We keep getting asked for a proper copper kettle by people who cook on ranges in farmhouses and cabins, and I'd like us to design one. It has to boil 2 litres at a time on a 145 mm hob plate of 1.5 kW without spitting. The user has one hand free, in an oven cloth, and lifts and pours with that hand alone. Leave 60 mm clear for the hand. While it boils he should be able to take hold without groping against the hot side. The lid has to stay on while he pours, and with the lid off he needs an opening of at least 100 mm to fill it and scrub out the scale. Ranges are dirty, so soot has to be kept out of the spout without anyone having to remember to do it.

It lives on a shelf with 220 mm of clear height, in a space 330 mm long and 240 mm deep. Empty, it should weigh no more than 2.2 kg. People snatch a full kettle off the stove, so it must take a 120 N pull at the grip without bending for good. This is drinking water: no lead anywhere, and no bare copper where water stands.

A coppersmith's workshop will make it, about 1,000 a year. They can't pay back deep-drawing dies, and they have too few skilled smiths to spend hours shaping each kettle by hand. It's a premium product and can cost what good work costs, but it isn't a collector's piece.

**Design reasoning**

**What the stove, the shelf and the hand ask for**

Two litres of water and a 2.2 kg kettle weigh 41 N together. The 120 N snatch is nearly three times that, so it sizes the handle and its fixings. The shelf sets the outline: 220 mm high, 330 long, 240 deep. Heat sets the joints. Water holds wetted seams near 100 °C, and tin melts at 232 °C, so lead-free soft solder can seal them. It should only seal, so each joint also needs a mechanical hold.

**A belly instead of a straight pot**

Water swells by 4% on its way to the boil. A straight pot on a 148 mm base then needs 121 mm of height for 2 litres. With 43 mm of freeboard and the same lid it would stand about 223 mm high, which is over the shelf's limit. A ball-shaped belly of 200 mm diameter holds 2 litres at the boil with the surface 77 mm above the hob. I take 2.4 litres as the working fill, at 91 mm. Below, the ball runs out into a cone and a flat 148 mm across, which covers the plate.

The body is 1.2 mm copper and weighs about 1.1 kg. A 2 mm wall would add 0.7 kg and break the mass limit. It is spun from one disc on a split mandrel that comes out through the 127 mm top opening. Two pressed halves would need dies and a long seam near the water line. Spinning asks for generous corners: 6 mm at the base, 4 mm at the crease. Ridges on the mandrel press a fill line into the inside of each flank, 40 mm long and 0.4 mm deep. The lines stand at 87 mm, where 2.4 litres reach when cold, and the holes are set out from them.

The neck is a separate ring of 1.5 mm copper, rolled, welded and trued on a plug, because the lid's fit depends on its 123 mm bore. Its foot is turned out under the shoulder and soldered. The foot stops it pulling out, but only the solder carries a push from above, which has to be tested hot.

**A handle that gets out of the way but does not tip**

A fixed bow over the lid would reach 193 mm for the knob, 60 mm for the hand and 3 mm for the strap: 256 mm, too high for the shelf. A fixed grip behind the belly would make the kettle about 350 mm long. So the bow swings.

The direction of its axis matters. With pivots across the spout the kettle would hang like a pail, and the second hand would have to tip it. I put both pivots in the plane of the spout. Pouring then turns the kettle square to the axis, where the bow is rigid and needs no lock. The bow folds to either side, clear of the spout, until the inner edge of its crown meets the belly at 121.5° from upright.

The strap is 20 × 3 mm. If its ends were free to slide, the snatch would give 60 N × 89.5 mm / 30 mm³ = 179 MPa at the crown. Soft copper yields near 70 MPa, so strap and lugs are hard-rolled copper (250 MPa), formed cold and never brazed. The lugs are riveted to the belly, two 4 mm copper rivets each, and soldered.

To keep the bow up, a wave washer under each pivot rivet's head presses the strap on the lug with 25 N. Four rubbing faces at friction 0.2 and a mean radius of 6.8 mm give 136 N·mm. The 0.24 kg bow needs 182 N·mm when level and 129 at 45°, so at 45° it stays with only 5% in hand, on a guessed friction. If it sinks when tested, the washers must be stiffer. The pivot rivets are stainless, with a shoulder that seats on the lug, so peening cannot squeeze the washer flat.

**A spout that fills low and shuts itself**

The spout leaves the belly low, 47 mm wide, and narrows to 18.5 mm. Its inner lip stands at 134 mm, 5 mm below the neck's rim, so an overfilled kettle runs out there first. Wrapping and bending one tapered tube takes a skilled smith too long. Two halves are laser cut, pressed in a simple die, trimmed and welded along the top and bottom seams.

At the root the spout steps down to a 45 mm spigot. A 1 mm collar sits between the step and the belly, and the spigot's end is flared behind the wall. The flare holds and the solder seals.

A loose cap would need a second hand and a memory. Instead the outlet is cut 40° below level and a hinged brass flap lies on it. The stream lifts the flap and its weight shuts it. The hinge leaf is brazed to a flat along the spout's back. Two 5 mm heels, bent from the flap's own sheet, stand up behind the pin. They strike the spout's back when the flap has opened by 99°, well clear of the stream but short of upright.

**Where the steam goes**

At 2 litres the water covers the spout's root, so steam must leave through the lid. The lid weighs about 0.3 kg and rests on the neck's outer edge, so it lifts at 2.9 N / 12,500 mm² = 232 Pa. Three 6 mm vents pass the steam of 1.5 kW at about 133 Pa, which raises the water in the spout by 14 mm. The working fill stands 43 mm under the lip. At 2 kW the vents would need about 237 Pa, and the lid would start to lift.

**A lid that jams rather than falls**

A catch would need working with a hand in a cloth. A deep skirt does the job by its shape. It is 122.4 mm across and hangs 18.5 mm into the neck, so its diagonal is 123.8 mm against a 123 mm bore. It lifts straight out but cannot swing out. Dome and skirt are both spun from 1 mm copper, and the dome's edge is closed round the skirt's flange. The brass knob is turned from bar and peened over a washer.

**Lining and bought parts**

The inside of the body, neck, spout and lid is tin-plated cold, after all welding, riveting and soldering, so that no heat spoils it. Lug rivets, wave washers and the knob's copper washer are bought.

**Order of assembly**

1. Fit the neck ring, turn its foot out and solder it.
2. Rivet and solder the lugs.
3. Hang the handle and peen the pivot rivets, before the spout stands in the hammer's way.
4. Weld the spout, then braze on the hinge leaf.
5. Slip on the collar, push the root in, flare it, and solder both in one heat.
6. Fit the flap and spread its pin.
7. Close the lid's edge on the skirt, peen the knob and solder.
8. Test for leaks, tin the inside, polish.

**Check against the brief**

- **Two litres:** met; the working fill is 2.4.
- **No spitting at 1.5 kW:** not shown yet. Steam pressure takes 14 of the 43 mm under the lip, but that sum leaves out the surge of a rolling boil, which has to be tried at the working fill. The kettle takes about 3.4 litres to the lip, and above about 2.9 a hard boil can spit. That can scald, so the lines inside the belly mark the cold level of 2.4 litres.
- **Hob plate:** met, 148 mm flat on 145.
- **Shelf:** met with the handle folded: 193 mm high, 298 long, 213 deep.
- **Mass:** met, 1.95 kg.
- **Hand room:** met, 75 mm between knob and crown.
- **Opening:** met, 123 mm.
- **120 N pull:** met in the strap at 179 MPa. Lugs and rivets stay below 20 MPa: 60 N × 7.5 mm / 40 mm³ = 11 in a lug at its rivets, 60 N / 28 mm² = 2 in the rivets. The thin wall round the lugs is to be tested.
- **Handle ready to grab:** missed as long as the lid's vents can point at the hand, as told below. Whether the bow stays up is to be tested, since it rests on friction. The bare strap gets hot and needs the cloth.
- **Lid stays on:** to be tested on a tipped kettle.
- **One-hand pouring:** the handle allows it; the flow is to be tested. The spout is 16 mm clear, but I estimate that the flap leaves only 5 to 9 mm at the lip in a gentle pour. Whether that is enough stays open: if the stream proves too thin, the flap must be lighter or the outlet wider.
- **Soot:** met; the flap covers the outlet but for slits of under 1 mm at the hinge. Thrown back past upright, it would stay open until someone turned it down again, and the brief rules out such remembering. Shut, it slopes 40° below level, so upright is 130° away. The heels stop it at 99°, which is 31° short, and its weight brings it down. It is not watertight.
- **No lead, no bare copper in standing water:** not shown yet. The solder is lead-free, but C260 brass may hold up to 0.07% lead, so its stock must be certified free of it. Tin covers the copper, but its thickness has still to be set and proved against scrubbing. The flap is bare brass, but water touches it only during pouring.
- **Cost:** not costed. It needs no deep-drawing dies, but the smiths' hours per kettle must be worked out before release.

Two more weak spots are mine. The kettle must not boil dry, because the solder would melt. Nothing in the model guards against it, and the buyer has yet to be asked whether a printed warning will do. The lid is not keyed, so the user has to turn the vents away from his hand. Steam can burn him through the cloth, so lid and neck must be keyed to keep the vents clear of it; which way they should point, for a left hand and a right, has to be tried at a full boil.

The model below has no such key yet, and that holds up its release because of scalds.

design.py (build123d, millimetres) builds the pieces and their assembly, and ends with product, the parts list, where each made piece names the folder of its shop programs. Its other words: bodies: what moves as one, the first standing still; joins: how the copies of a body hold; joints: a tree, each at 0 in the pose drawn; holds_by: the pair that keeps a setting, or hand, or load; loose: taken away before the rest moves; flexible: thin and springy; stops: copies that meet at the end of a range; order: each copy with the way it comes from, and how far; show: about six seconds of the product at work; set: formed after fitting; carries: the load of its use; yearly: how many are made in a year; spec: the ratings, loads, sizes and flows of such a product.

FILE: design.py
"""Copper stove kettle with a swing handle and a spout flap."""
from math import acos, asin, atan2, cos, degrees, hypot, radians, sin, sqrt, tan

from build123d import *


SHEET = 1  # spout, collar and lid
STRAP = 3  # handle and lugs: hard-rolled copper, Cu-DHP R290 (yields at 250 MPa), never annealed
SOLDER_GAP, BRAZE_GAP = 0.1, 0.05

# Body: a spherical belly that runs out into a cone at the base
WALL = 1.2
BELLY_R, BELLY_Z = 100, 68
BASE_R, BASE_FILLET = 78, 6
FILL_Z, MARK_L, MARK_W, MARK_DEPTH = 87, 40, 1.5, 0.4  # fill lines, at the cold level of 2.4 litres
CREASE_Z, CREASE_FILLET = 113, 4
CREASE_R = sqrt(BELLY_R**2 - (CREASE_Z - BELLY_Z) ** 2)
NECK_R, NECK_T = 63, 1.5
SHOULDER_R, SHOULDER_Z = NECK_R + 0.6, 120.5  # edge of the opening, which the neck ring passes freely
LAP, LAP_FILLET = 4.5, 0.8  # the neck's foot and the spout's root are turned out behind the wall

# Lid, heights above its edge
LID_Z = 136
LID_R, LID_H, LID_FLAT_R = 68, 22.5, 8
TIER_R, TIER_Z = 45, 15
STEP_R, STEP_Z, STEP_FILLET = 47, 12.5, 2
BRIM_ARC = 50
HEM_R = 1.5 * SHEET
HEM_END_R = NECK_R + 1.5  # the hem is closed tight on the skirt's flange, and ends clear of the neck
LID_PLAY, SKIRT_DEPTH = 0.6, 15
VENTS, VENT_D, VENT_R, VENT_BEARING, VENT_PITCH = 3, 6, 54, 124, 12
SKIRT_R = NECK_R - NECK_T - LID_PLAY / 2

# Knob, heights above its foot
BALL_R, BALL_Z, KNOB_H = 10.5, 24.5, 34.5
WAIST_R, WAIST_ARC = 4, 10
FOOT_R, FOOT_H = 7.5, 1
GROOVE_R, GROOVE_PITCH = 0.5, 2.2
SHANK_D, SHANK_HOLE = 5, 5.1
WASHER_D, WASHER_BORE, WASHER_T = 10, 5.3, 1  # ISO 7089 M5
PEEN_D, PEEN_H = 7.5, 1.5

# Spout: its root points at the belly's centre, and COLLAR_END and ROOT_END count from there
ROOT_D, ROOT_DIP, ROOT_END = 47.3, 10.5, 103.5
SPIGOT_D, JOGGLE_R, SPOUT_HOLE = 45, 1, 45.5  # the root steps down into the collar
COLLAR_R, COLLAR_END, COLLAR_FILLET = 28, 101.5, 2
COLLAR_BORE = SPIGOT_D + 2 * SOLDER_GAP
TIP_D, TIP_RISE, TIP_STRAIGHT = 18.5, 7, 4
SEAM_GAP, FLAP_BEDDING = 0.15, 0.08  # root gap of the weld; room for the outlet's trimmed edge
OUTLET, OUTLET_SLOPE = Vector(160, 149.5), 40  # top of the outlet (x, z)
SPOUT_ROWS = [  # (x, z) on the upper seam and on the lower seam
    ((108.5, 72.5), (110.5, 24.5)),
    ((111, 73.5), (123, 28)),
    ((113.5, 75.5), (134, 38.5)),
    ((115.5, 79), (139, 54)),
    ((117, 85), (139.5, 71)),
    ((118, 94), (139.5, 88)),
    ((120, 107), (140.5, 102.5)),
    ((124, 120.5), (143, 114)),
    ((131, 133.5), (146.5, 122.5)),
    ((142, 144.5), (151.5, 128)),
]

# Flap and its hinge
FLAP_T = 1.2  # flap and hinge leaf
PIN_D, PIN_HEAD_D, PIN_HEAD_H = 2.3, 3.8, 0.7
CURL_R, CURL_ANGLE = 1.35, 299
KNUCKLE_R = CURL_R + FLAP_T
HINGE_W, LEAF_W, KNUCKLE_PLAY = 18, 6, 0.3
LEAF_FLAT, LEAF_R, LEAF_ANGLE, LEAF_TIP_W = 7.5, 30, 48, 2.5  # the leaf's tail tapers away down the spout's back
LAND_DEPTH, LAND_RUN_OUT = 0.4, 14  # a flat along the spout's back seats the leaf
NOTCH_L = KNUCKLE_R + KNUCKLE_PLAY
FLAP_W, FLAP_WIDEST, FLAP_TIP_R, FLAP_TIP_ANGLE = 21, 12, 2, 55
FLAP_FLAT, DROOP_R, DROOP_ANGLE, DROOP_TAIL = 28, 20, 15, 4
FLAP_L = FLAP_FLAT + DROOP_R * sin(radians(DROOP_ANGLE)) + DROOP_TAIL * cos(radians(DROOP_ANGLE))
HEEL_W, HEEL_SLIT, HEEL_L, HEEL_ANGLE = 2.3, 0.2, 5, 50  # a heel lies between each of the flap's knuckles and the leaf
FLAP_OPEN = 99.4  # here the heels strike the spout's back, and the flap is still short of upright

# Lugs and their rivets
PIVOT_Z, LUG_X, LUG_BEND_R = 144.5, 91, 12
LUG_HEAD_R, LUG_TAPER = 11.5, 5
LUG_NECK_W, LUG_NECK_Z, LUG_NECK_FILLET = 18, 116, 25
LUG_FOOT_W, LUG_FOOT_Z, LUG_FOOT_FILLET = 48, 85, 4
RIVET_D, RIVET_HOLE, RIVET_HEAD_D, RIVET_HEAD_H = 4, 4.2, 7, 2.4  # DIN 660 4 x 10, drawn as set: it fills its hole
RIVET_Y, RIVET_Z = 9.5, 98
RIVET_GRIP = WALL + STRAP + 0.1  # the inner head bridges the hollow of the wall

# Pivot rivets: the shoulder seats on the lug, and a wave washer under the head presses the strap against it
PIVOT_D, PIVOT_HOLE, PIVOT_SINK = 5, 5.1, 7.5
JOURNAL_D, EYE_D = 8, 8.3
WAVE_D, WAVE_BORE, WAVE_T, WAVE_H, WAVES = 14, 8.2, 0.15, 0.6, 3  # 1.08 high when free, 25 N as fitted
JOURNAL_L = STRAP + WAVE_H
PIVOT_HEAD_D, PIVOT_HEAD_H, PIVOT_RIM = 12, 2.5, 0.5
PIVOT_PEEN_D, PIVOT_PEEN_H = 6.5, 1

# Handle, radii on the middle of the strap
STRAP_W, EAR_R, EAR_L, EAR_TAPER = 20, 12, 19, 6
CRANK_R, CRANK_ANGLE, BOW_R, BOW_ANGLE, BETWEEN = 6, 45, 53.5, 120, 3.5
EAR_X = LUG_X - STRAP / 2
CROWN_ANGLE = 90 + CRANK_ANGLE - BOW_ANGLE  # to each side of the middle


def way(angle):
    return Vector(cos(radians(angle)), sin(radians(angle)))


def wall(line, thickness, side=Side.LEFT):
    """The section of a sheet that has one face on the line."""
    edges = line.offset_2d(thickness, side=side).edges()
    return Face(Wire([Edge.make_three_point_arc(e @ 0, e @ 0.5, e @ 1) if e.geom_type == GeomType.CIRCLE else e for e in edges]))


def dome(radius, base, height):
    """Outline of a round head, from its rim to the axis."""
    ball = (radius**2 + height**2) / (2 * height)
    return RadiusArc((radius, base), (0, base + height), -ball)


def corner(line, point):
    return line.vertices().sort_by_distance(Vector(point))[0]


def body_line():
    """Outside of the body (r, z), from the middle of the base to the neck."""
    centre, base = Vector(0, BELLY_Z), Vector(BASE_R, 0)
    cone_end = centre + BELLY_R * way(degrees(acos(BELLY_R / (base - centre).length) - atan2(BELLY_Z, BASE_R)))
    crease = (CREASE_R, CREASE_Z)
    with BuildLine(mode=Mode.PRIVATE) as line:
        Polyline((0, 0), base, cone_end)
        ThreePointArc(cone_end, (BELLY_R, BELLY_Z), crease)
        Line(crease, (SHOULDER_R, SHOULDER_Z))
        fillet(corner(line, base), BASE_FILLET)
        fillet(corner(line, crease), CREASE_FILLET)
    return line.wire()


def root_plane(distance):
    """Square to the spout's root, so far from the belly's centre."""
    return Plane((0, 0, BELLY_Z), x_dir=(0, 1, 0), z_dir=(way(-ROOT_DIP).X, 0, way(-ROOT_DIP).Y)).offset(distance)


def rivet_planes(sides=(1, -1)):
    """On the outside of the lugs, one at each rivet."""
    x = sqrt((BELLY_R + STRAP) ** 2 - RIVET_Y**2 - (RIVET_Z - BELLY_Z) ** 2)
    spots = [Vector(side * x, y, RIVET_Z) for side in sides for y in (-RIVET_Y, RIVET_Y)]
    return [Plane(spot, z_dir=spot - Vector(0, 0, BELLY_Z)) for spot in spots]


def fill_lines():
    """What the mandrel's ridges press out of the belly's inside, one line on each flank."""
    with BuildPart() as lines:
        with Locations((0, 0, BELLY_Z)):
            Sphere(BELLY_R - WALL + MARK_DEPTH)
        with Locations((0, 0, FILL_Z)):
            Box(MARK_L, 2 * BELLY_R, MARK_W, mode=Mode.INTERSECT)
    return lines.part


def make_body():
    section, lines = wall(body_line(), WALL), fill_lines()
    with BuildPart() as body:
        with BuildSketch(Plane.YZ):
            add(section)
        revolve(axis=Axis.Z)
        with Locations(root_plane(BELLY_R)):
            Hole(SPOUT_HOLE / 2, depth=SPOUT_HOLE / 4)
        with Locations(*rivet_planes()):
            Hole(RIVET_HOLE / 2, depth=2 * RIVET_GRIP)
        add(lines, mode=Mode.SUBTRACT)
    return body.part


def make_neck():
    """z = 0 is the rim; the foot lies along the underside of the shoulder."""
    slope = atan2(SHOULDER_Z - CREASE_Z, CREASE_R - SHOULDER_R)
    knee = Vector(NECK_R, SHOULDER_Z + (SHOULDER_R - NECK_R) * tan(slope) - (WALL + SOLDER_GAP) / cos(slope) - RIM_Z)
    with BuildLine() as outside:
        Polyline((NECK_R, 0), knee, knee + LAP * way(-degrees(slope)))
        fillet(corner(outside, knee), LAP_FILLET)
    section = wall(outside.wire(), NECK_T, Side.RIGHT)
    with BuildPart() as neck:
        with BuildSketch(Plane.YZ):
            add(section)
        revolve(axis=Axis.Z)
    return neck.part


def collar_line(end=COLLAR_END):
    """Inside of the collar (r, distance from the belly's centre); its flange lies on the belly."""
    root, edge = [(r, sqrt(BELLY_R**2 - r**2)) for r in (COLLAR_BORE / 2, COLLAR_R)]
    with BuildLine(mode=Mode.PRIVATE) as line:
        Line((COLLAR_BORE / 2, end), root)
        RadiusArc(root, edge, BELLY_R)
        fillet(corner(line, root), COLLAR_FILLET)
    return line.wire()


def make_collar():
    section = wall(collar_line(), SHEET)
    with BuildPart() as collar:
        with BuildSketch(Plane.XZ):
            add(section)
        revolve(axis=Axis.Z)
    return collar.part


def spout_spans(inset=0):
    """Diameters of the spout's round sections, seam to seam, from the root to the straight tip."""
    root, across = Vector(0, BELLY_Z) + ROOT_END * way(-ROOT_DIP), ROOT_D / 2 * way(90 - ROOT_DIP)
    tip = OUTLET - TIP_STRAIGHT * way(TIP_RISE)
    rows = [(root + across, root - across), *SPOUT_ROWS, (tip, tip - TIP_D * way(90 + TIP_RISE))]
    seams, spans = [], []
    for points in zip(*[map(Vector, row) for row in rows]):
        ends = [way(-ROOT_DIP) * (points[1] - points[0]).length, way(TIP_RISE) * (points[-1] - points[-2]).length]
        seams.append(Edge.make_spline(list(points), ends, parameters=list(range(len(rows))), scale=False).geom_adaptor())
    for step in range(3 * len(rows) - 2):
        a, b = [Vector(seam.Value(step / 3)) for seam in seams]
        span = (b - a).normalized()
        slant = [Vector(seam.DN(step / 3, 1)).normalized().cross(span).length for seam in seams]
        spans.append((a + span * inset / slant[0], b - span * inset / slant[1]))
    return spans


def arch(a, b):
    return Edge.make_three_point_arc(a, (a + b) / 2 + Vector(0, 0, (b - a).length / 2), b)


def back_line(inset=0, past=0):
    """The flat on the spout's back, so far under the hinge leaf and so far past its ends."""
    start = PIN - (KNUCKLE_R + inset) * way(90 + TIP_RISE)
    with BuildLine(mode=Mode.PRIVATE) as line:
        flat = Line(start + 3 * past * way(TIP_RISE), start - LEAF_FLAT * way(TIP_RISE))
        bend = JernArc(flat @ 1, flat % 1, LEAF_R - inset, LEAF_ANGLE)
        if past:
            Line(bend @ 1, bend @ 1 + past * (bend % 1))
    return line.wire()


def spout_form(inset, depth, tip):
    """The spout's half round, so far inside its skin, with straight sides to that depth under the seam and a tip of that length."""
    down = Vector(0, 0, -depth)
    sections = [Face(Wire([arch(a, b), Edge.make_line(b, b + down), Edge.make_line(b + down, a + down), Edge.make_line(a + down, a)]))
                for a, b in spout_spans(inset)]
    land = wall(back_line(BRAZE_GAP + inset, LAND_RUN_OUT), 2 * SHEET, Side.RIGHT)
    with BuildPart() as form:
        loft(sections)
        extrude(sections[-1], tip, dir=way(TIP_RISE))
        extrude(land, TIP_D, both=True, mode=Mode.SUBTRACT)
    return form.part


def root_line(straight=0):
    """Outside of the spout's root (distance from the belly's centre, r): step, spigot and flare, or so much more spigot for the flare.

    Collar and wall are held between the step and the flare."""
    turn = degrees(acos(1 - (ROOT_D - SPIGOT_D) / 2 / (2 * JOGGLE_R + SHEET)))
    inside = BELLY_R - WALL - SOLDER_GAP
    knee, edge = [Vector(sqrt(inside**2 - r**2), r) for r in (SPIGOT_D / 2, SPIGOT_D / 2 + LAP)]
    with BuildLine(mode=Mode.PRIVATE) as line:
        step = JernArc((ROOT_END, ROOT_D / 2), (-1, 0), JOGGLE_R + SHEET, turn)
        step = JernArc(step @ 1, step % 1, JOGGLE_R, -turn)
        Line(step @ 1, knee - (straight, 0))
        if not straight:
            RadiusArc(knee, edge, -inside)
            fillet(corner(line, knee), LAP_FILLET)
    return line.wire()


def on_root(shape):
    return Pos(0, BELLY_Z) * Rot(0, 0, -ROOT_DIP) * shape


def make_spout_near(straight=0):
    skin, bore, root = spout_form(0, SHEET, 2 * TIP_D), spout_form(SHEET, 2 * SHEET, 2 * TIP_D), on_root(wall(root_line(straight), SHEET))
    with BuildPart() as half:
        add(skin)
        add(bore, mode=Mode.SUBTRACT)
        revolve(root, Axis((0, BELLY_Z, 0), way(-ROOT_DIP)), 180)
        with BuildSketch(Plane(OUTLET, z_dir=way(90 - OUTLET_SLOPE)).offset(-FLAP_BEDDING)):
            Circle(3 * TIP_D)
        extrude(amount=2 * TIP_D, mode=Mode.SUBTRACT)
        split(bisect_by=Plane.XY.offset(SEAM_GAP / 2))
    return half.part


def make_spout_far():
    return mirror(make_spout_near(), Plane.XY)


def curl():
    """Section of a knuckle about the origin; its leaf runs off below, toward +x."""
    with BuildLine(mode=Mode.PRIVATE) as line:
        CenterArc((0, 0), KNUCKLE_R, 270 - CURL_ANGLE, CURL_ANGLE)
    return wall(line.wire(), FLAP_T)


def leaf_outline(length, behind):
    """The tapered tail, with a tongue that reaches so far behind the pin."""
    with BuildSketch(mode=Mode.PRIVATE) as outline:
        with BuildLine():
            Polyline((-behind, 0), (-behind, LEAF_W / 2), (KNUCKLE_R, LEAF_W / 2), (length, LEAF_TIP_W / 2), (length, 0))
            mirror(about=Plane.XZ)
        make_face()
    return outline.sketch


def make_leaf():
    with BuildLine() as underside:
        flat = Line((0, -KNUCKLE_R), (LEAF_FLAT, -KNUCKLE_R))
        JernArc(flat @ 1, flat % 1, LEAF_R, -LEAF_ANGLE)
    sections = [curl(), wall(underside.wire(), FLAP_T)]
    outline = leaf_outline(LEAF_FLAT + radians(LEAF_ANGLE) * LEAF_R, NOTCH_L)
    with BuildPart() as leaf:
        with BuildSketch(Plane.XZ):
            add(sections)
        extrude(amount=LEAF_W, both=True)
        extrude(outline, LEAF_R, both=True, mode=Mode.INTERSECT)
    return leaf.part


def flap_outline(length, ears):
    """The pointed leaf, with two ears that reach so far behind the pin."""
    with BuildSketch(mode=Mode.PRIVATE) as outline:
        with BuildLine():
            nose = CenterArc((length - FLAP_TIP_R, 0), FLAP_TIP_R, 0, FLAP_TIP_ANGLE)
            ThreePointArc(nose @ 1, (FLAP_WIDEST, FLAP_W / 2), (NOTCH_L, HINGE_W / 2))
            notch = LEAF_W / 2 + KNUCKLE_PLAY + HEEL_W + HEEL_SLIT
            Polyline((NOTCH_L, HINGE_W / 2), (-ears, HINGE_W / 2), (-ears, notch), (NOTCH_L, notch), (NOTCH_L, 0))
            mirror(about=Plane.XZ)
        make_face()
    return outline.sketch


def heel():
    """Section of a heel about the pin: from the notch under the pin, then up behind it."""
    with BuildLine(mode=Mode.PRIVATE) as line:
        foot = Line((NOTCH_L, -KNUCKLE_R), (0, -KNUCKLE_R))
        bend = JernArc(foot @ 1, foot % 1, KNUCKLE_R, -HEEL_ANGLE)
        Line(bend @ 1, bend @ 1 + HEEL_L * (bend % 1))
    return wall(line.wire(), FLAP_T, Side.RIGHT)


def make_flap():
    with BuildLine() as underside:
        flat = Line((0, -KNUCKLE_R), (FLAP_FLAT, -KNUCKLE_R))
        droop = JernArc(flat @ 1, flat % 1, DROOP_R, -DROOP_ANGLE)
        PolarLine(droop @ 1, DROOP_TAIL + FLAP_T, -DROOP_ANGLE)
    sections, outline, finger = [curl(), wall(underside.wire(), FLAP_T)], flap_outline(FLAP_L, NOTCH_L), heel()
    with BuildPart() as flap:
        with BuildSketch(Plane.XZ):
            add(sections)
        extrude(amount=FLAP_W, both=True)
        extrude(outline, FLAP_W, both=True, mode=Mode.INTERSECT)
        for side in (1, -1):
            with BuildSketch(Plane.XZ.offset(side * (LEAF_W / 2 + KNUCKLE_PLAY + HEEL_W / 2))):
                add(finger)
            extrude(amount=HEEL_W / 2, both=True)
    return flap.part


def make_pin():
    with BuildPart() as pin:
        with BuildSketch(Plane.XZ):
            with BuildLine():
                Polyline((0, 0), (PIN_D / 2, 0), (PIN_D / 2, HINGE_W / 2), (PIN_HEAD_D / 2, HINGE_W / 2))
                Line(dome(PIN_HEAD_D / 2, HINGE_W / 2, PIN_HEAD_H) @ 1, (0, 0))
            make_face()
        revolve(axis=Axis.Z)
        mirror(about=Plane.XY)
    return pin.part


def lug_line():
    """Back of the lug (x, distance from the x axis through the belly's centre): hollowed to the belly, then flat."""
    knee = (LUG_X, sqrt(BELLY_R**2 - LUG_X**2))
    with BuildLine(mode=Mode.PRIVATE) as line:
        RadiusArc((BELLY_R, 0), knee, -BELLY_R)
        Line(knee, (LUG_X, PIVOT_Z - BELLY_Z + 2 * LUG_HEAD_R))
        fillet(corner(line, knee), LUG_BEND_R)
    return line.wire()


def lug_outline():
    with BuildSketch(mode=Mode.PRIVATE) as outline:
        with BuildLine():
            head = CenterArc((0, PIVOT_Z), LUG_HEAD_R, 90, -90 - LUG_TAPER)
            Polyline(head @ 1, (LUG_NECK_W / 2, LUG_NECK_Z), (LUG_FOOT_W / 2, LUG_FOOT_Z), (0, LUG_FOOT_Z))
            mirror(about=Plane.YZ)
        make_face()
        fillet(outline.vertices().filter_by(lambda v: abs(v.Y - LUG_NECK_Z) < 0.01), LUG_NECK_FILLET)
        fillet(outline.vertices().filter_by(lambda v: abs(v.Y - LUG_FOOT_Z) < 0.01 and abs(v.X) > 1), LUG_FOOT_FILLET)
    return outline.sketch


def make_lug():
    section, outline = wall(lug_line(), STRAP, Side.RIGHT), lug_outline()
    with BuildPart() as lug:
        with BuildSketch(Plane.XY.offset(BELLY_Z)):
            add(section)
        revolve(axis=Axis((0, 0, BELLY_Z), (1, 0, 0)), revolution_arc=180)
        with BuildSketch(Plane.YZ):
            add(outline)
        extrude(amount=2 * BELLY_R, mode=Mode.INTERSECT)
        with Locations(*rivet_planes([1])):
            Hole(RIVET_HOLE / 2, depth=RIVET_GRIP)
        with Locations(Plane((LUG_X + STRAP, 0, PIVOT_Z), z_dir=(1, 0, 0))):
            CounterSinkHole(PIVOT_HOLE / 2, PIVOT_SINK / 2, depth=STRAP, counter_sink_angle=90)
    return lug.part


def make_rivet():
    with BuildPart() as rivet:
        with BuildSketch(Plane.XZ):
            with BuildLine():
                Polyline((0, -RIVET_GRIP / 2), (RIVET_HOLE / 2, -RIVET_GRIP / 2), (RIVET_HOLE / 2, 0), (RIVET_HEAD_D / 2, 0))
                Line(dome(RIVET_HEAD_D / 2, 0, RIVET_HEAD_H) @ 1, (0, -RIVET_GRIP / 2))
            make_face()
        revolve(axis=Axis.Z)
        mirror(about=Plane.XY.offset(-RIVET_GRIP / 2))
    return rivet.part


def make_pivot():
    """z = 0 is the shoulder; the head lies toward +z."""
    flare = STRAP - (PIVOT_SINK - PIVOT_PEEN_D) / 2
    with BuildPart() as pivot:
        with BuildSketch(Plane.XZ):
            with BuildLine():
                head = dome(PIVOT_HEAD_D / 2, JOURNAL_L + PIVOT_RIM, PIVOT_HEAD_H - PIVOT_RIM)
                peen = dome(PIVOT_PEEN_D / 2, -flare, flare - STRAP - PIVOT_PEEN_H)
                Polyline(head @ 0, (PIVOT_HEAD_D / 2, JOURNAL_L), (JOURNAL_D / 2, JOURNAL_L), (JOURNAL_D / 2, 0),
                         (PIVOT_D / 2, 0), (PIVOT_D / 2, (PIVOT_PEEN_D - PIVOT_D) / 2 - flare), peen @ 0)
                Line(head @ 1, peen @ 1)
            make_face()
        revolve(axis=Axis.Z)
    return pivot.part


def make_wave_washer():
    rise = (WAVE_H - WAVE_T) / 2
    rims = [Edge.make_spline([d / 2 * way(a) + (0, 0, rise + rise * cos(radians(WAVES * a))) for a in range(0, 360, 10)], periodic=True)
            for d in (WAVE_BORE, WAVE_D)]
    with BuildPart() as washer:
        extrude(Face.make_surface_from_curves(*rims), WAVE_T, dir=(0, 0, 1))
    return washer.part


def handle_line():
    """Middle of the strap, from one ear over the crown to the other; the pivots lie on the x axis."""
    with BuildLine(mode=Mode.PRIVATE) as line:
        run = Line((EAR_X, -EAR_R), (EAR_X, EAR_L))
        for radius, angle in (CRANK_R, -CRANK_ANGLE), (BOW_R, BOW_ANGLE):
            bend = JernArc(run @ 1, run % 1, radius, angle)
            run = Line(bend @ 1, bend @ 1 + BETWEEN * (bend % 1))
        mirror(about=Plane.YZ)
        end = run @ 1
        RadiusArc(end, (-end.X, end.Y), -end.X / sin(radians(CROWN_ANGLE)))
    return line.wire()


def strap_outline(length):
    """One ear and so much of the strap, along x from the pivot."""
    with BuildSketch(mode=Mode.PRIVATE) as outline:
        with BuildLine():
            ear = CenterArc((0, 0), EAR_R, 180, -90 - EAR_TAPER)
            Polyline(ear @ 1, (EAR_L, STRAP_W / 2), (length, STRAP_W / 2), (length, 0))
            mirror(about=Plane.XZ)
        make_face()
        Circle(EYE_D / 2, mode=Mode.SUBTRACT)
    return outline.sketch


def make_handle():
    section, outline = Face(handle_line().offset_2d(STRAP / 2)), strap_outline(2 * BELLY_R)
    with BuildPart() as handle:
        extrude(section, 2 * EAR_R, both=True)
        with BuildSketch(Plane.YZ):
            add(outline)
        extrude(amount=2 * BELLY_R, both=True, mode=Mode.INTERSECT)
    return handle.part

def lid_line():
    """Outside of the lid's dome (r, z), from the middle to where the hem begins."""
    hem, step, tier = Vector(LID_R - HEM_R, HEM_R), Vector(STEP_R, STEP_Z), (TIER_R, TIER_Z)
    apart, inner = step - hem, BRIM_ARC - HEM_R
    spread = acos((apart.length**2 + inner**2 - BRIM_ARC**2) / (2 * apart.length * inner))
    edge = hem - HEM_R * way(degrees(atan2(apart.Y, apart.X) + spread))
    with BuildLine(mode=Mode.PRIVATE) as line:
        flat = Line((0, LID_H), (LID_FLAT_R, LID_H))
        TangentArc(flat @ 1, tier, tangent=(1, 0))
        Line(tier, step)
        RadiusArc(step, edge, BRIM_ARC)
        fillet([corner(line, tier), corner(line, step)], STEP_FILLET)
    return line.wire()


def brim_centre():
    return lid_line().edges().sort_by(Axis.X)[-1].arc_center


def on_brim(r, inset=0):
    """The point (r, z) that lies so far under the outside of the lid's brim."""
    centre = brim_centre()
    return Vector(r, centre.Y + sqrt((BRIM_ARC - inset) ** 2 - (r - centre.X) ** 2))


def in_hem(inset):
    """The point (r, z) where the hem's fold begins, so far under the outside of the brim."""
    centre = brim_centre()
    return centre + (BRIM_ARC - inset) * (Vector(LID_R - HEM_R, HEM_R) - centre).normalized()


def vent_planes():
    spot = on_brim(VENT_R)
    vent = Plane(spot, z_dir=spot - brim_centre()).location
    return [Plane(Rot(0, 0, VENT_BEARING + (k - (VENTS - 1) / 2) * VENT_PITCH) * Rot(90, 0, 0) * vent) for k in range(VENTS)]

def make_lid():
    top, vents = lid_line(), vent_planes()
    with BuildLine() as line:
        add(top)
        hem = ThreePointArc(in_hem(0), (LID_R, HEM_R), in_hem(2 * HEM_R))
        RadiusArc(hem @ 1, on_brim(HEM_END_R, 2 * HEM_R), 2 * HEM_R - BRIM_ARC)
    section = wall(line.wire(), SHEET, Side.RIGHT)
    with BuildPart() as lid:
        with BuildSketch(Plane.YZ):
            add(section)
        revolve(axis=Axis.Z)
        with Locations((0, 0, LID_H)):
            Hole(SHANK_HOLE / 2, depth=SHEET)
        with Locations(*vents):
            Hole(VENT_D / 2, depth=2 * SHEET)
    return lid.part


def skirt_line(depth=SKIRT_DEPTH):
    """Outside of the skirt (r, z), from that depth up to its flange, which lies along the dome."""
    fold = on_brim(SKIRT_R, 2 * SHEET)
    with BuildLine(mode=Mode.PRIVATE) as line:
        Line((SKIRT_R, -depth), fold)
        RadiusArc(fold, in_hem(2 * SHEET), BRIM_ARC - 2 * SHEET)
        fillet(corner(line, fold), SHEET)
    return line.wire()


def make_skirt():
    # Hangs in the neck, and its flange rests on the neck's rim
    section = wall(skirt_line(), SHEET)
    with BuildPart() as skirt:
        with BuildSketch(Plane.YZ):
            add(section)
        revolve(axis=Axis.Z)
    return skirt.part


def knob_line():
    """Outline of the knob (r, z), from the flat on top down to the foot."""
    top, ball = Vector(sqrt(BALL_R**2 - (KNOB_H - BALL_Z) ** 2), KNOB_H), Vector(0, BALL_Z)
    cove = Vector(WAIST_R + WAIST_ARC, BALL_Z - sqrt((BALL_R + WAIST_ARC) ** 2 - (WAIST_R + WAIST_ARC) ** 2))
    blend = ball + BALL_R * (cove - ball).normalized()
    with BuildLine(mode=Mode.PRIVATE) as line:
        ThreePointArc(top, (BALL_R, BALL_Z), blend)
        neck = RadiusArc(blend, (WAIST_R, cove.Y), -WAIST_ARC)
        TangentArc(neck @ 1, (FOOT_R, FOOT_H), tangent=(0, -1))
        Line((FOOT_R, FOOT_H), (FOOT_R, 0))
    return line.wire()


def make_knob():
    under, side = -SHEET - WASHER_T, knob_line()
    with BuildPart() as knob:
        with BuildSketch(Plane.YZ):
            with BuildLine():
                add(side)
                peen = dome(PEEN_D / 2, under, -PEEN_H)
                Polyline((FOOT_R, 0), (SHANK_D / 2, 0), (SHANK_D / 2, under), peen @ 0)
                Polyline(peen @ 1, (0, KNOB_H), side.vertices().sort_by(Axis.Y)[-1])
            make_face()
            with Locations((BALL_R, BALL_Z)), GridLocations(0, GROOVE_PITCH, 1, 2):
                Circle(GROOVE_R, mode=Mode.SUBTRACT)
        revolve(axis=Axis.Z)
    return knob.part


def make_washer():
    with BuildPart() as washer:
        with BuildSketch():
            Circle(WASHER_D / 2)
            Circle(WASHER_BORE / 2, mode=Mode.SUBTRACT)
        extrude(amount=WASHER_T)
    return washer.part


# The handle swings from upright until the inner edge of its crown lies on the belly
REACH, DROP = handle_line().bounding_box().max.Y - STRAP / 2, PIVOT_Z - BELLY_Z
EDGE = hypot(REACH, STRAP_W / 2)
SWING = 90 + degrees(asin((EDGE**2 + DROP**2 - BELLY_R**2) / (2 * EDGE * DROP)) - atan2(STRAP_W / 2, REACH))
# The hinge pin lies one knuckle radius above both the flat on the spout's back and the outlet
SEAT = OUTLET + LAND_DEPTH / sin(radians(OUTLET_SLOPE + TIP_RISE)) * way(-OUTLET_SLOPE)
PIN = SEAT + KNUCKLE_R / cos(radians(OUTLET_SLOPE + TIP_RISE) / 2) * way(90 + (TIP_RISE - OUTLET_SLOPE) / 2)
HINGE = (PIN.X, 0, PIN.Y)
RIM_Z = LID_Z + on_brim(NECK_R, 2 * SHEET).Y  # the neck reaches up under the lid's brim

if __name__ == "__main__":
    lug, rivet, pivot, wave = make_lug(), make_rivet(), make_pivot(), make_wave_washer()
    turns = [Rot(0, 0, 0), Rot(0, 0, 180)]
    assembly = Compound(children=[
        Location() * make_body(),  # Body-1
        Pos(0, 0, RIM_Z) * make_neck(),  # Neck ring-1
        Location(root_plane(0)) * make_collar(),  # Spout collar-1
        Rot(90, 0, 0) * make_spout_near(),  # Spout near half-1
        Rot(90, 0, 0) * make_spout_far(),  # Spout far half-1
        Pos(HINGE) * Rot(0, -TIP_RISE, 180) * make_leaf(),  # Hinge leaf-1
        Pos(HINGE) * Rot(0, OUTLET_SLOPE, 0) * make_flap(),  # Flap-1
        Pos(HINGE) * Rot(90, 0, 0) * make_pin(),  # Hinge pin-1
        *[turn * lug for turn in turns],  # Lug
        *[Location(plane) * rivet for plane in rivet_planes()],  # Lug rivet
        Pos(0, 0, PIVOT_Z) * Rot(90 + SWING, 0, 0) * make_handle(),  # Handle-1
        *[turn * Pos(LUG_X, 0, PIVOT_Z) * Rot(0, -90, 0) * pivot for turn in turns],  # Pivot rivet
        *[turn * Pos(LUG_X - STRAP, 0, PIVOT_Z) * Rot(0, -90, 0) * wave for turn in turns],  # Wave washer
        Pos(0, 0, LID_Z) * make_lid(),  # Lid dome-1
        Pos(0, 0, LID_Z) * make_skirt(),  # Lid skirt-1
        Pos(0, 0, LID_Z + LID_H) * make_knob(),  # Knob-1
        Pos(0, 0, LID_Z + LID_H - SHEET - WASHER_T) * make_washer(),  # Knob washer-1
    ])

# Copper and brass leave the shop bare and bright, and turn these browns with use
COPPER = {"material": "copper", "finish": "#74503f copper"}
DULL_BRASS = {"material": "brass C260", "finish": "#705846 brass"}
LINED = {**COPPER, "inside": "tin"}
ROOT_WAY = root_plane(0).z_dir
PULL = Vector(0, -sin(radians(SWING)), cos(radians(SWING)))  # from the pivots to the crown of the handle
MOUTH = OUTLET - TIP_D / 2 * way(90 + TIP_RISE)

product = {
    "name": "Copper kettle with swing handle and spout flap",
    "yearly": 1000,
    "pieces": {
        "Body": {"folder": "body", **LINED},
        "Neck ring": {"folder": "neck_ring", **LINED, "set": True},
        "Spout collar": {"folder": "spout_collar", **COPPER},
        "Spout near half": {"folder": "spout_near", **COPPER, "set": True},  # both halves are tinned inside, flare included
        "Spout far half": {"folder": "spout_far", **COPPER, "set": True},
        "Hinge leaf": {"folder": "hinge_leaf", **DULL_BRASS},
        "Flap": {"folder": "flap", **DULL_BRASS},
        "Hinge pin": {"folder": "hinge_pin", **DULL_BRASS, "set": True},
        "Lug": {"folder": "lug", **COPPER},
        "Lug rivet": {"bought": f"RIVET {RIVET_D}x{RIVET_GRIP:g} copper, set from DIN 660 4 x 10", **COPPER, "set": True},
        "Handle": {"folder": "handle", **COPPER},
        "Pivot rivet": {"folder": "pivot_rivet", "material": "stainless steel 304", "finish": "blackened steel", "set": True},
        "Wave washer": {"bought": "wave spring washer 8 x 14 x 0.15, for 8 mm shaft, 25 N, stainless", "material": "stainless spring steel 301",
                        "finish": "#6f665e steel", "grams": 0.12, "flexible": True},
        "Lid dome": {"folder": "lid_dome", **LINED, "set": True},
        "Lid skirt": {"folder": "lid_skirt", "material": "copper", "finish": "tin"},
        "Knob": {"folder": "knob", "material": "brass C260", "finish": "brass", "set": True},
        "Knob washer": {"bought": "ISO7089 M5 copper", "material": "copper", "finish": "tin"},
    },
    "bodies": {
        "kettle": ["Body-1"],
        "handle": ["Handle-1"],
        "flap": ["Flap-1", "Hinge pin-1"],
        "lid": ["Lid dome-1", "Lid skirt-1", "Knob-1", "Knob washer-1"],
    },
    "joins": [
        ["Spout near half-1", "Spout far half-1", "weld"],  # TIG along both seams, filed flush at the root and on the flat
        ["Hinge leaf-1", "Spout near half-1", "solder"],  # silver braze by torch, under the tail only
        ["Hinge leaf-1", "Spout far half-1", "solder"],
        ["Neck ring-1", "Body-1", "solder"],
        ["Spout collar-1", "Body-1", "solder"],  # collar and root in one heat, once the root is flared
        ["Spout near half-1", "Spout collar-1", "solder"],
        ["Spout far half-1", "Spout collar-1", "solder"],
        ["Spout near half-1", "Body-1", "solder"],
        ["Spout far half-1", "Body-1", "solder"],
        *[[f"Lug-{k}", "Body-1", "solder"] for k in (1, 2)],
        *[[f"Lug rivet-{k}", "Body-1", "solder"] for k in (1, 2, 3, 4)],  # tin over the inner heads seals the holes
        *[[f"Lug rivet-{k}", f"Lug-{(k + 1) // 2}", "stake"] for k in (1, 2, 3, 4)],
        ["Pivot rivet-1", "Lug-1", "stake"],
        ["Pivot rivet-2", "Lug-2", "stake"],
        ["Hinge pin-1", "Flap-1", "stake"],
        ["Lid dome-1", "Lid skirt-1", "crimp"],
        ["Lid dome-1", "Lid skirt-1", "solder"],  # run into the seam all round
        ["Knob-1", "Knob washer-1", "stake"],
        ["Knob washer-1", "Lid dome-1", "solder"],  # flowed over washer and peen
        ["Knob-1", "Lid dome-1", "solder"],
    ],
    "joints": [
        {"name": "lid", "type": "slide", "on": "kettle", "moves": "lid", "at": [0, 0, RIM_Z], "axis": [0, 0, 1], "range": [0, 50], "loose": True},
        {"name": "swing", "type": "hinge", "on": "kettle", "moves": "handle", "at": [0, 0, PIVOT_Z], "axis": [-1, 0, 0], "range": [0, 2 * SWING], "holds_by": ["Wave washer-1", "Handle-1"]},
        {"name": "flap", "type": "hinge", "on": "kettle", "moves": "flap", "at": HINGE, "axis": [0, -1, 0], "range": [0, FLAP_OPEN], "holds_by": "load"},  # the stream opens it and its weight shuts it; its heels stop it short of upright
    ],
    "stops": [
        {"joint": "swing", "at": 0, "between": ["Handle-1", "Body-1"]},
        {"joint": "swing", "at": 2 * SWING, "between": ["Handle-1", "Body-1"]},
        {"joint": "flap", "at": 0, "between": ["Flap-1", "Spout near half-1"]},
        {"joint": "flap", "at": FLAP_OPEN, "between": ["Flap-1", "Spout near half-1"]},
    ],
    "order": [
        {"put": ["Body-1"]},
        {"put": ["Neck ring-1"], "from": [0, 0, 1], "travel": 30},
        {"put": ["Lug-1"], "from": [1, 0, 0], "travel": 20},
        {"put": ["Lug-2"], "from": [-1, 0, 0], "travel": 20},
        *[{"put": [f"Lug rivet-{k}"], "from": -plane.z_dir, "travel": 10} for k, plane in enumerate(rivet_planes(), 1)],
        {"put": ["Handle-1"], "from": [0, -1, 0], "travel": 120},  # riveted before the spout stands in the hammer's way
        {"put": ["Wave washer-1"], "from": [-1, 0, 0], "travel": 15},
        {"put": ["Pivot rivet-1"], "from": [-1, 0, 0], "travel": 15},
        {"put": ["Wave washer-2"], "from": [1, 0, 0], "travel": 15},
        {"put": ["Pivot rivet-2"], "from": [1, 0, 0], "travel": 15},
        {"group": "spout", "steps": [
            {"put": ["Spout near half-1"]},
            {"put": ["Spout far half-1"], "from": [0, 1, 0], "travel": 20},
            {"put": ["Hinge leaf-1"], "from": [0, 0, 1], "travel": 20},
        ]},
        {"group": "collared spout", "steps": [{"put": ["Spout collar-1"]}, {"put": ["@spout"], "from": ROOT_WAY, "travel": 30}]},
        {"put": ["@collared spout"], "from": ROOT_WAY, "travel": 30},  # a forked jig on the lug holds it upright while its root is flared
        {"put": ["Flap-1"], "from": [1, 0, 0], "travel": 30},
        {"put": ["Hinge pin-1"], "from": [0, -1, 0], "travel": 25},
        {"group": "lid", "steps": [
            {"put": ["Lid skirt-1"]},
            {"put": ["Lid dome-1"], "from": [0, 0, 1], "travel": 20},
            {"put": ["Knob washer-1"], "from": [0, 0, -1], "travel": 40},
            {"put": ["Knob-1"], "from": [0, 0, 1], "travel": 15},
        ]},
        {"put": ["@lid"], "from": [0, 0, 1], "travel": 40},
    ],
    "carries": [{"on": ["Body-1"], "newtons": 33}],  # brim-full to the spout's lip; the working fill is 2.4 litres
    "spec": {
        "size": [298, None, 193],
        "grams": 1950,
        "loads": [{"on": "Handle-1", "newtons": 120, "way": PULL, "at": Vector(0, 0, PIVOT_Z) + REACH * PULL}],
        "flows": [
            {"of": "water", "bar": 0, "in": [0, 0, SHOULDER_Z], "out": [MOUTH.X, 0, MOUTH.Y], "open": {"flap": 70}, "bore": 14},
            {"of": "steam", "bar": 0, "in": [0, 0, SHOULDER_Z], "out": vent_planes()[0].offset(-3 * SHEET).origin + Vector(0, 0, LID_Z), "bore": 5},
        ],
    },
    "show": [
        {"move": {"lid": 50}, "seconds": 1},
        {"move": {"lid": 0}, "seconds": 1},
        {"move": {"swing": SWING}, "seconds": 1.3},
        {"move": {"flap": 70}, "seconds": 0.8},
        {"move": {"flap": 0}, "seconds": 0.6},
        {"move": {"swing": 0}, "seconds": 1.3},
    ],
}
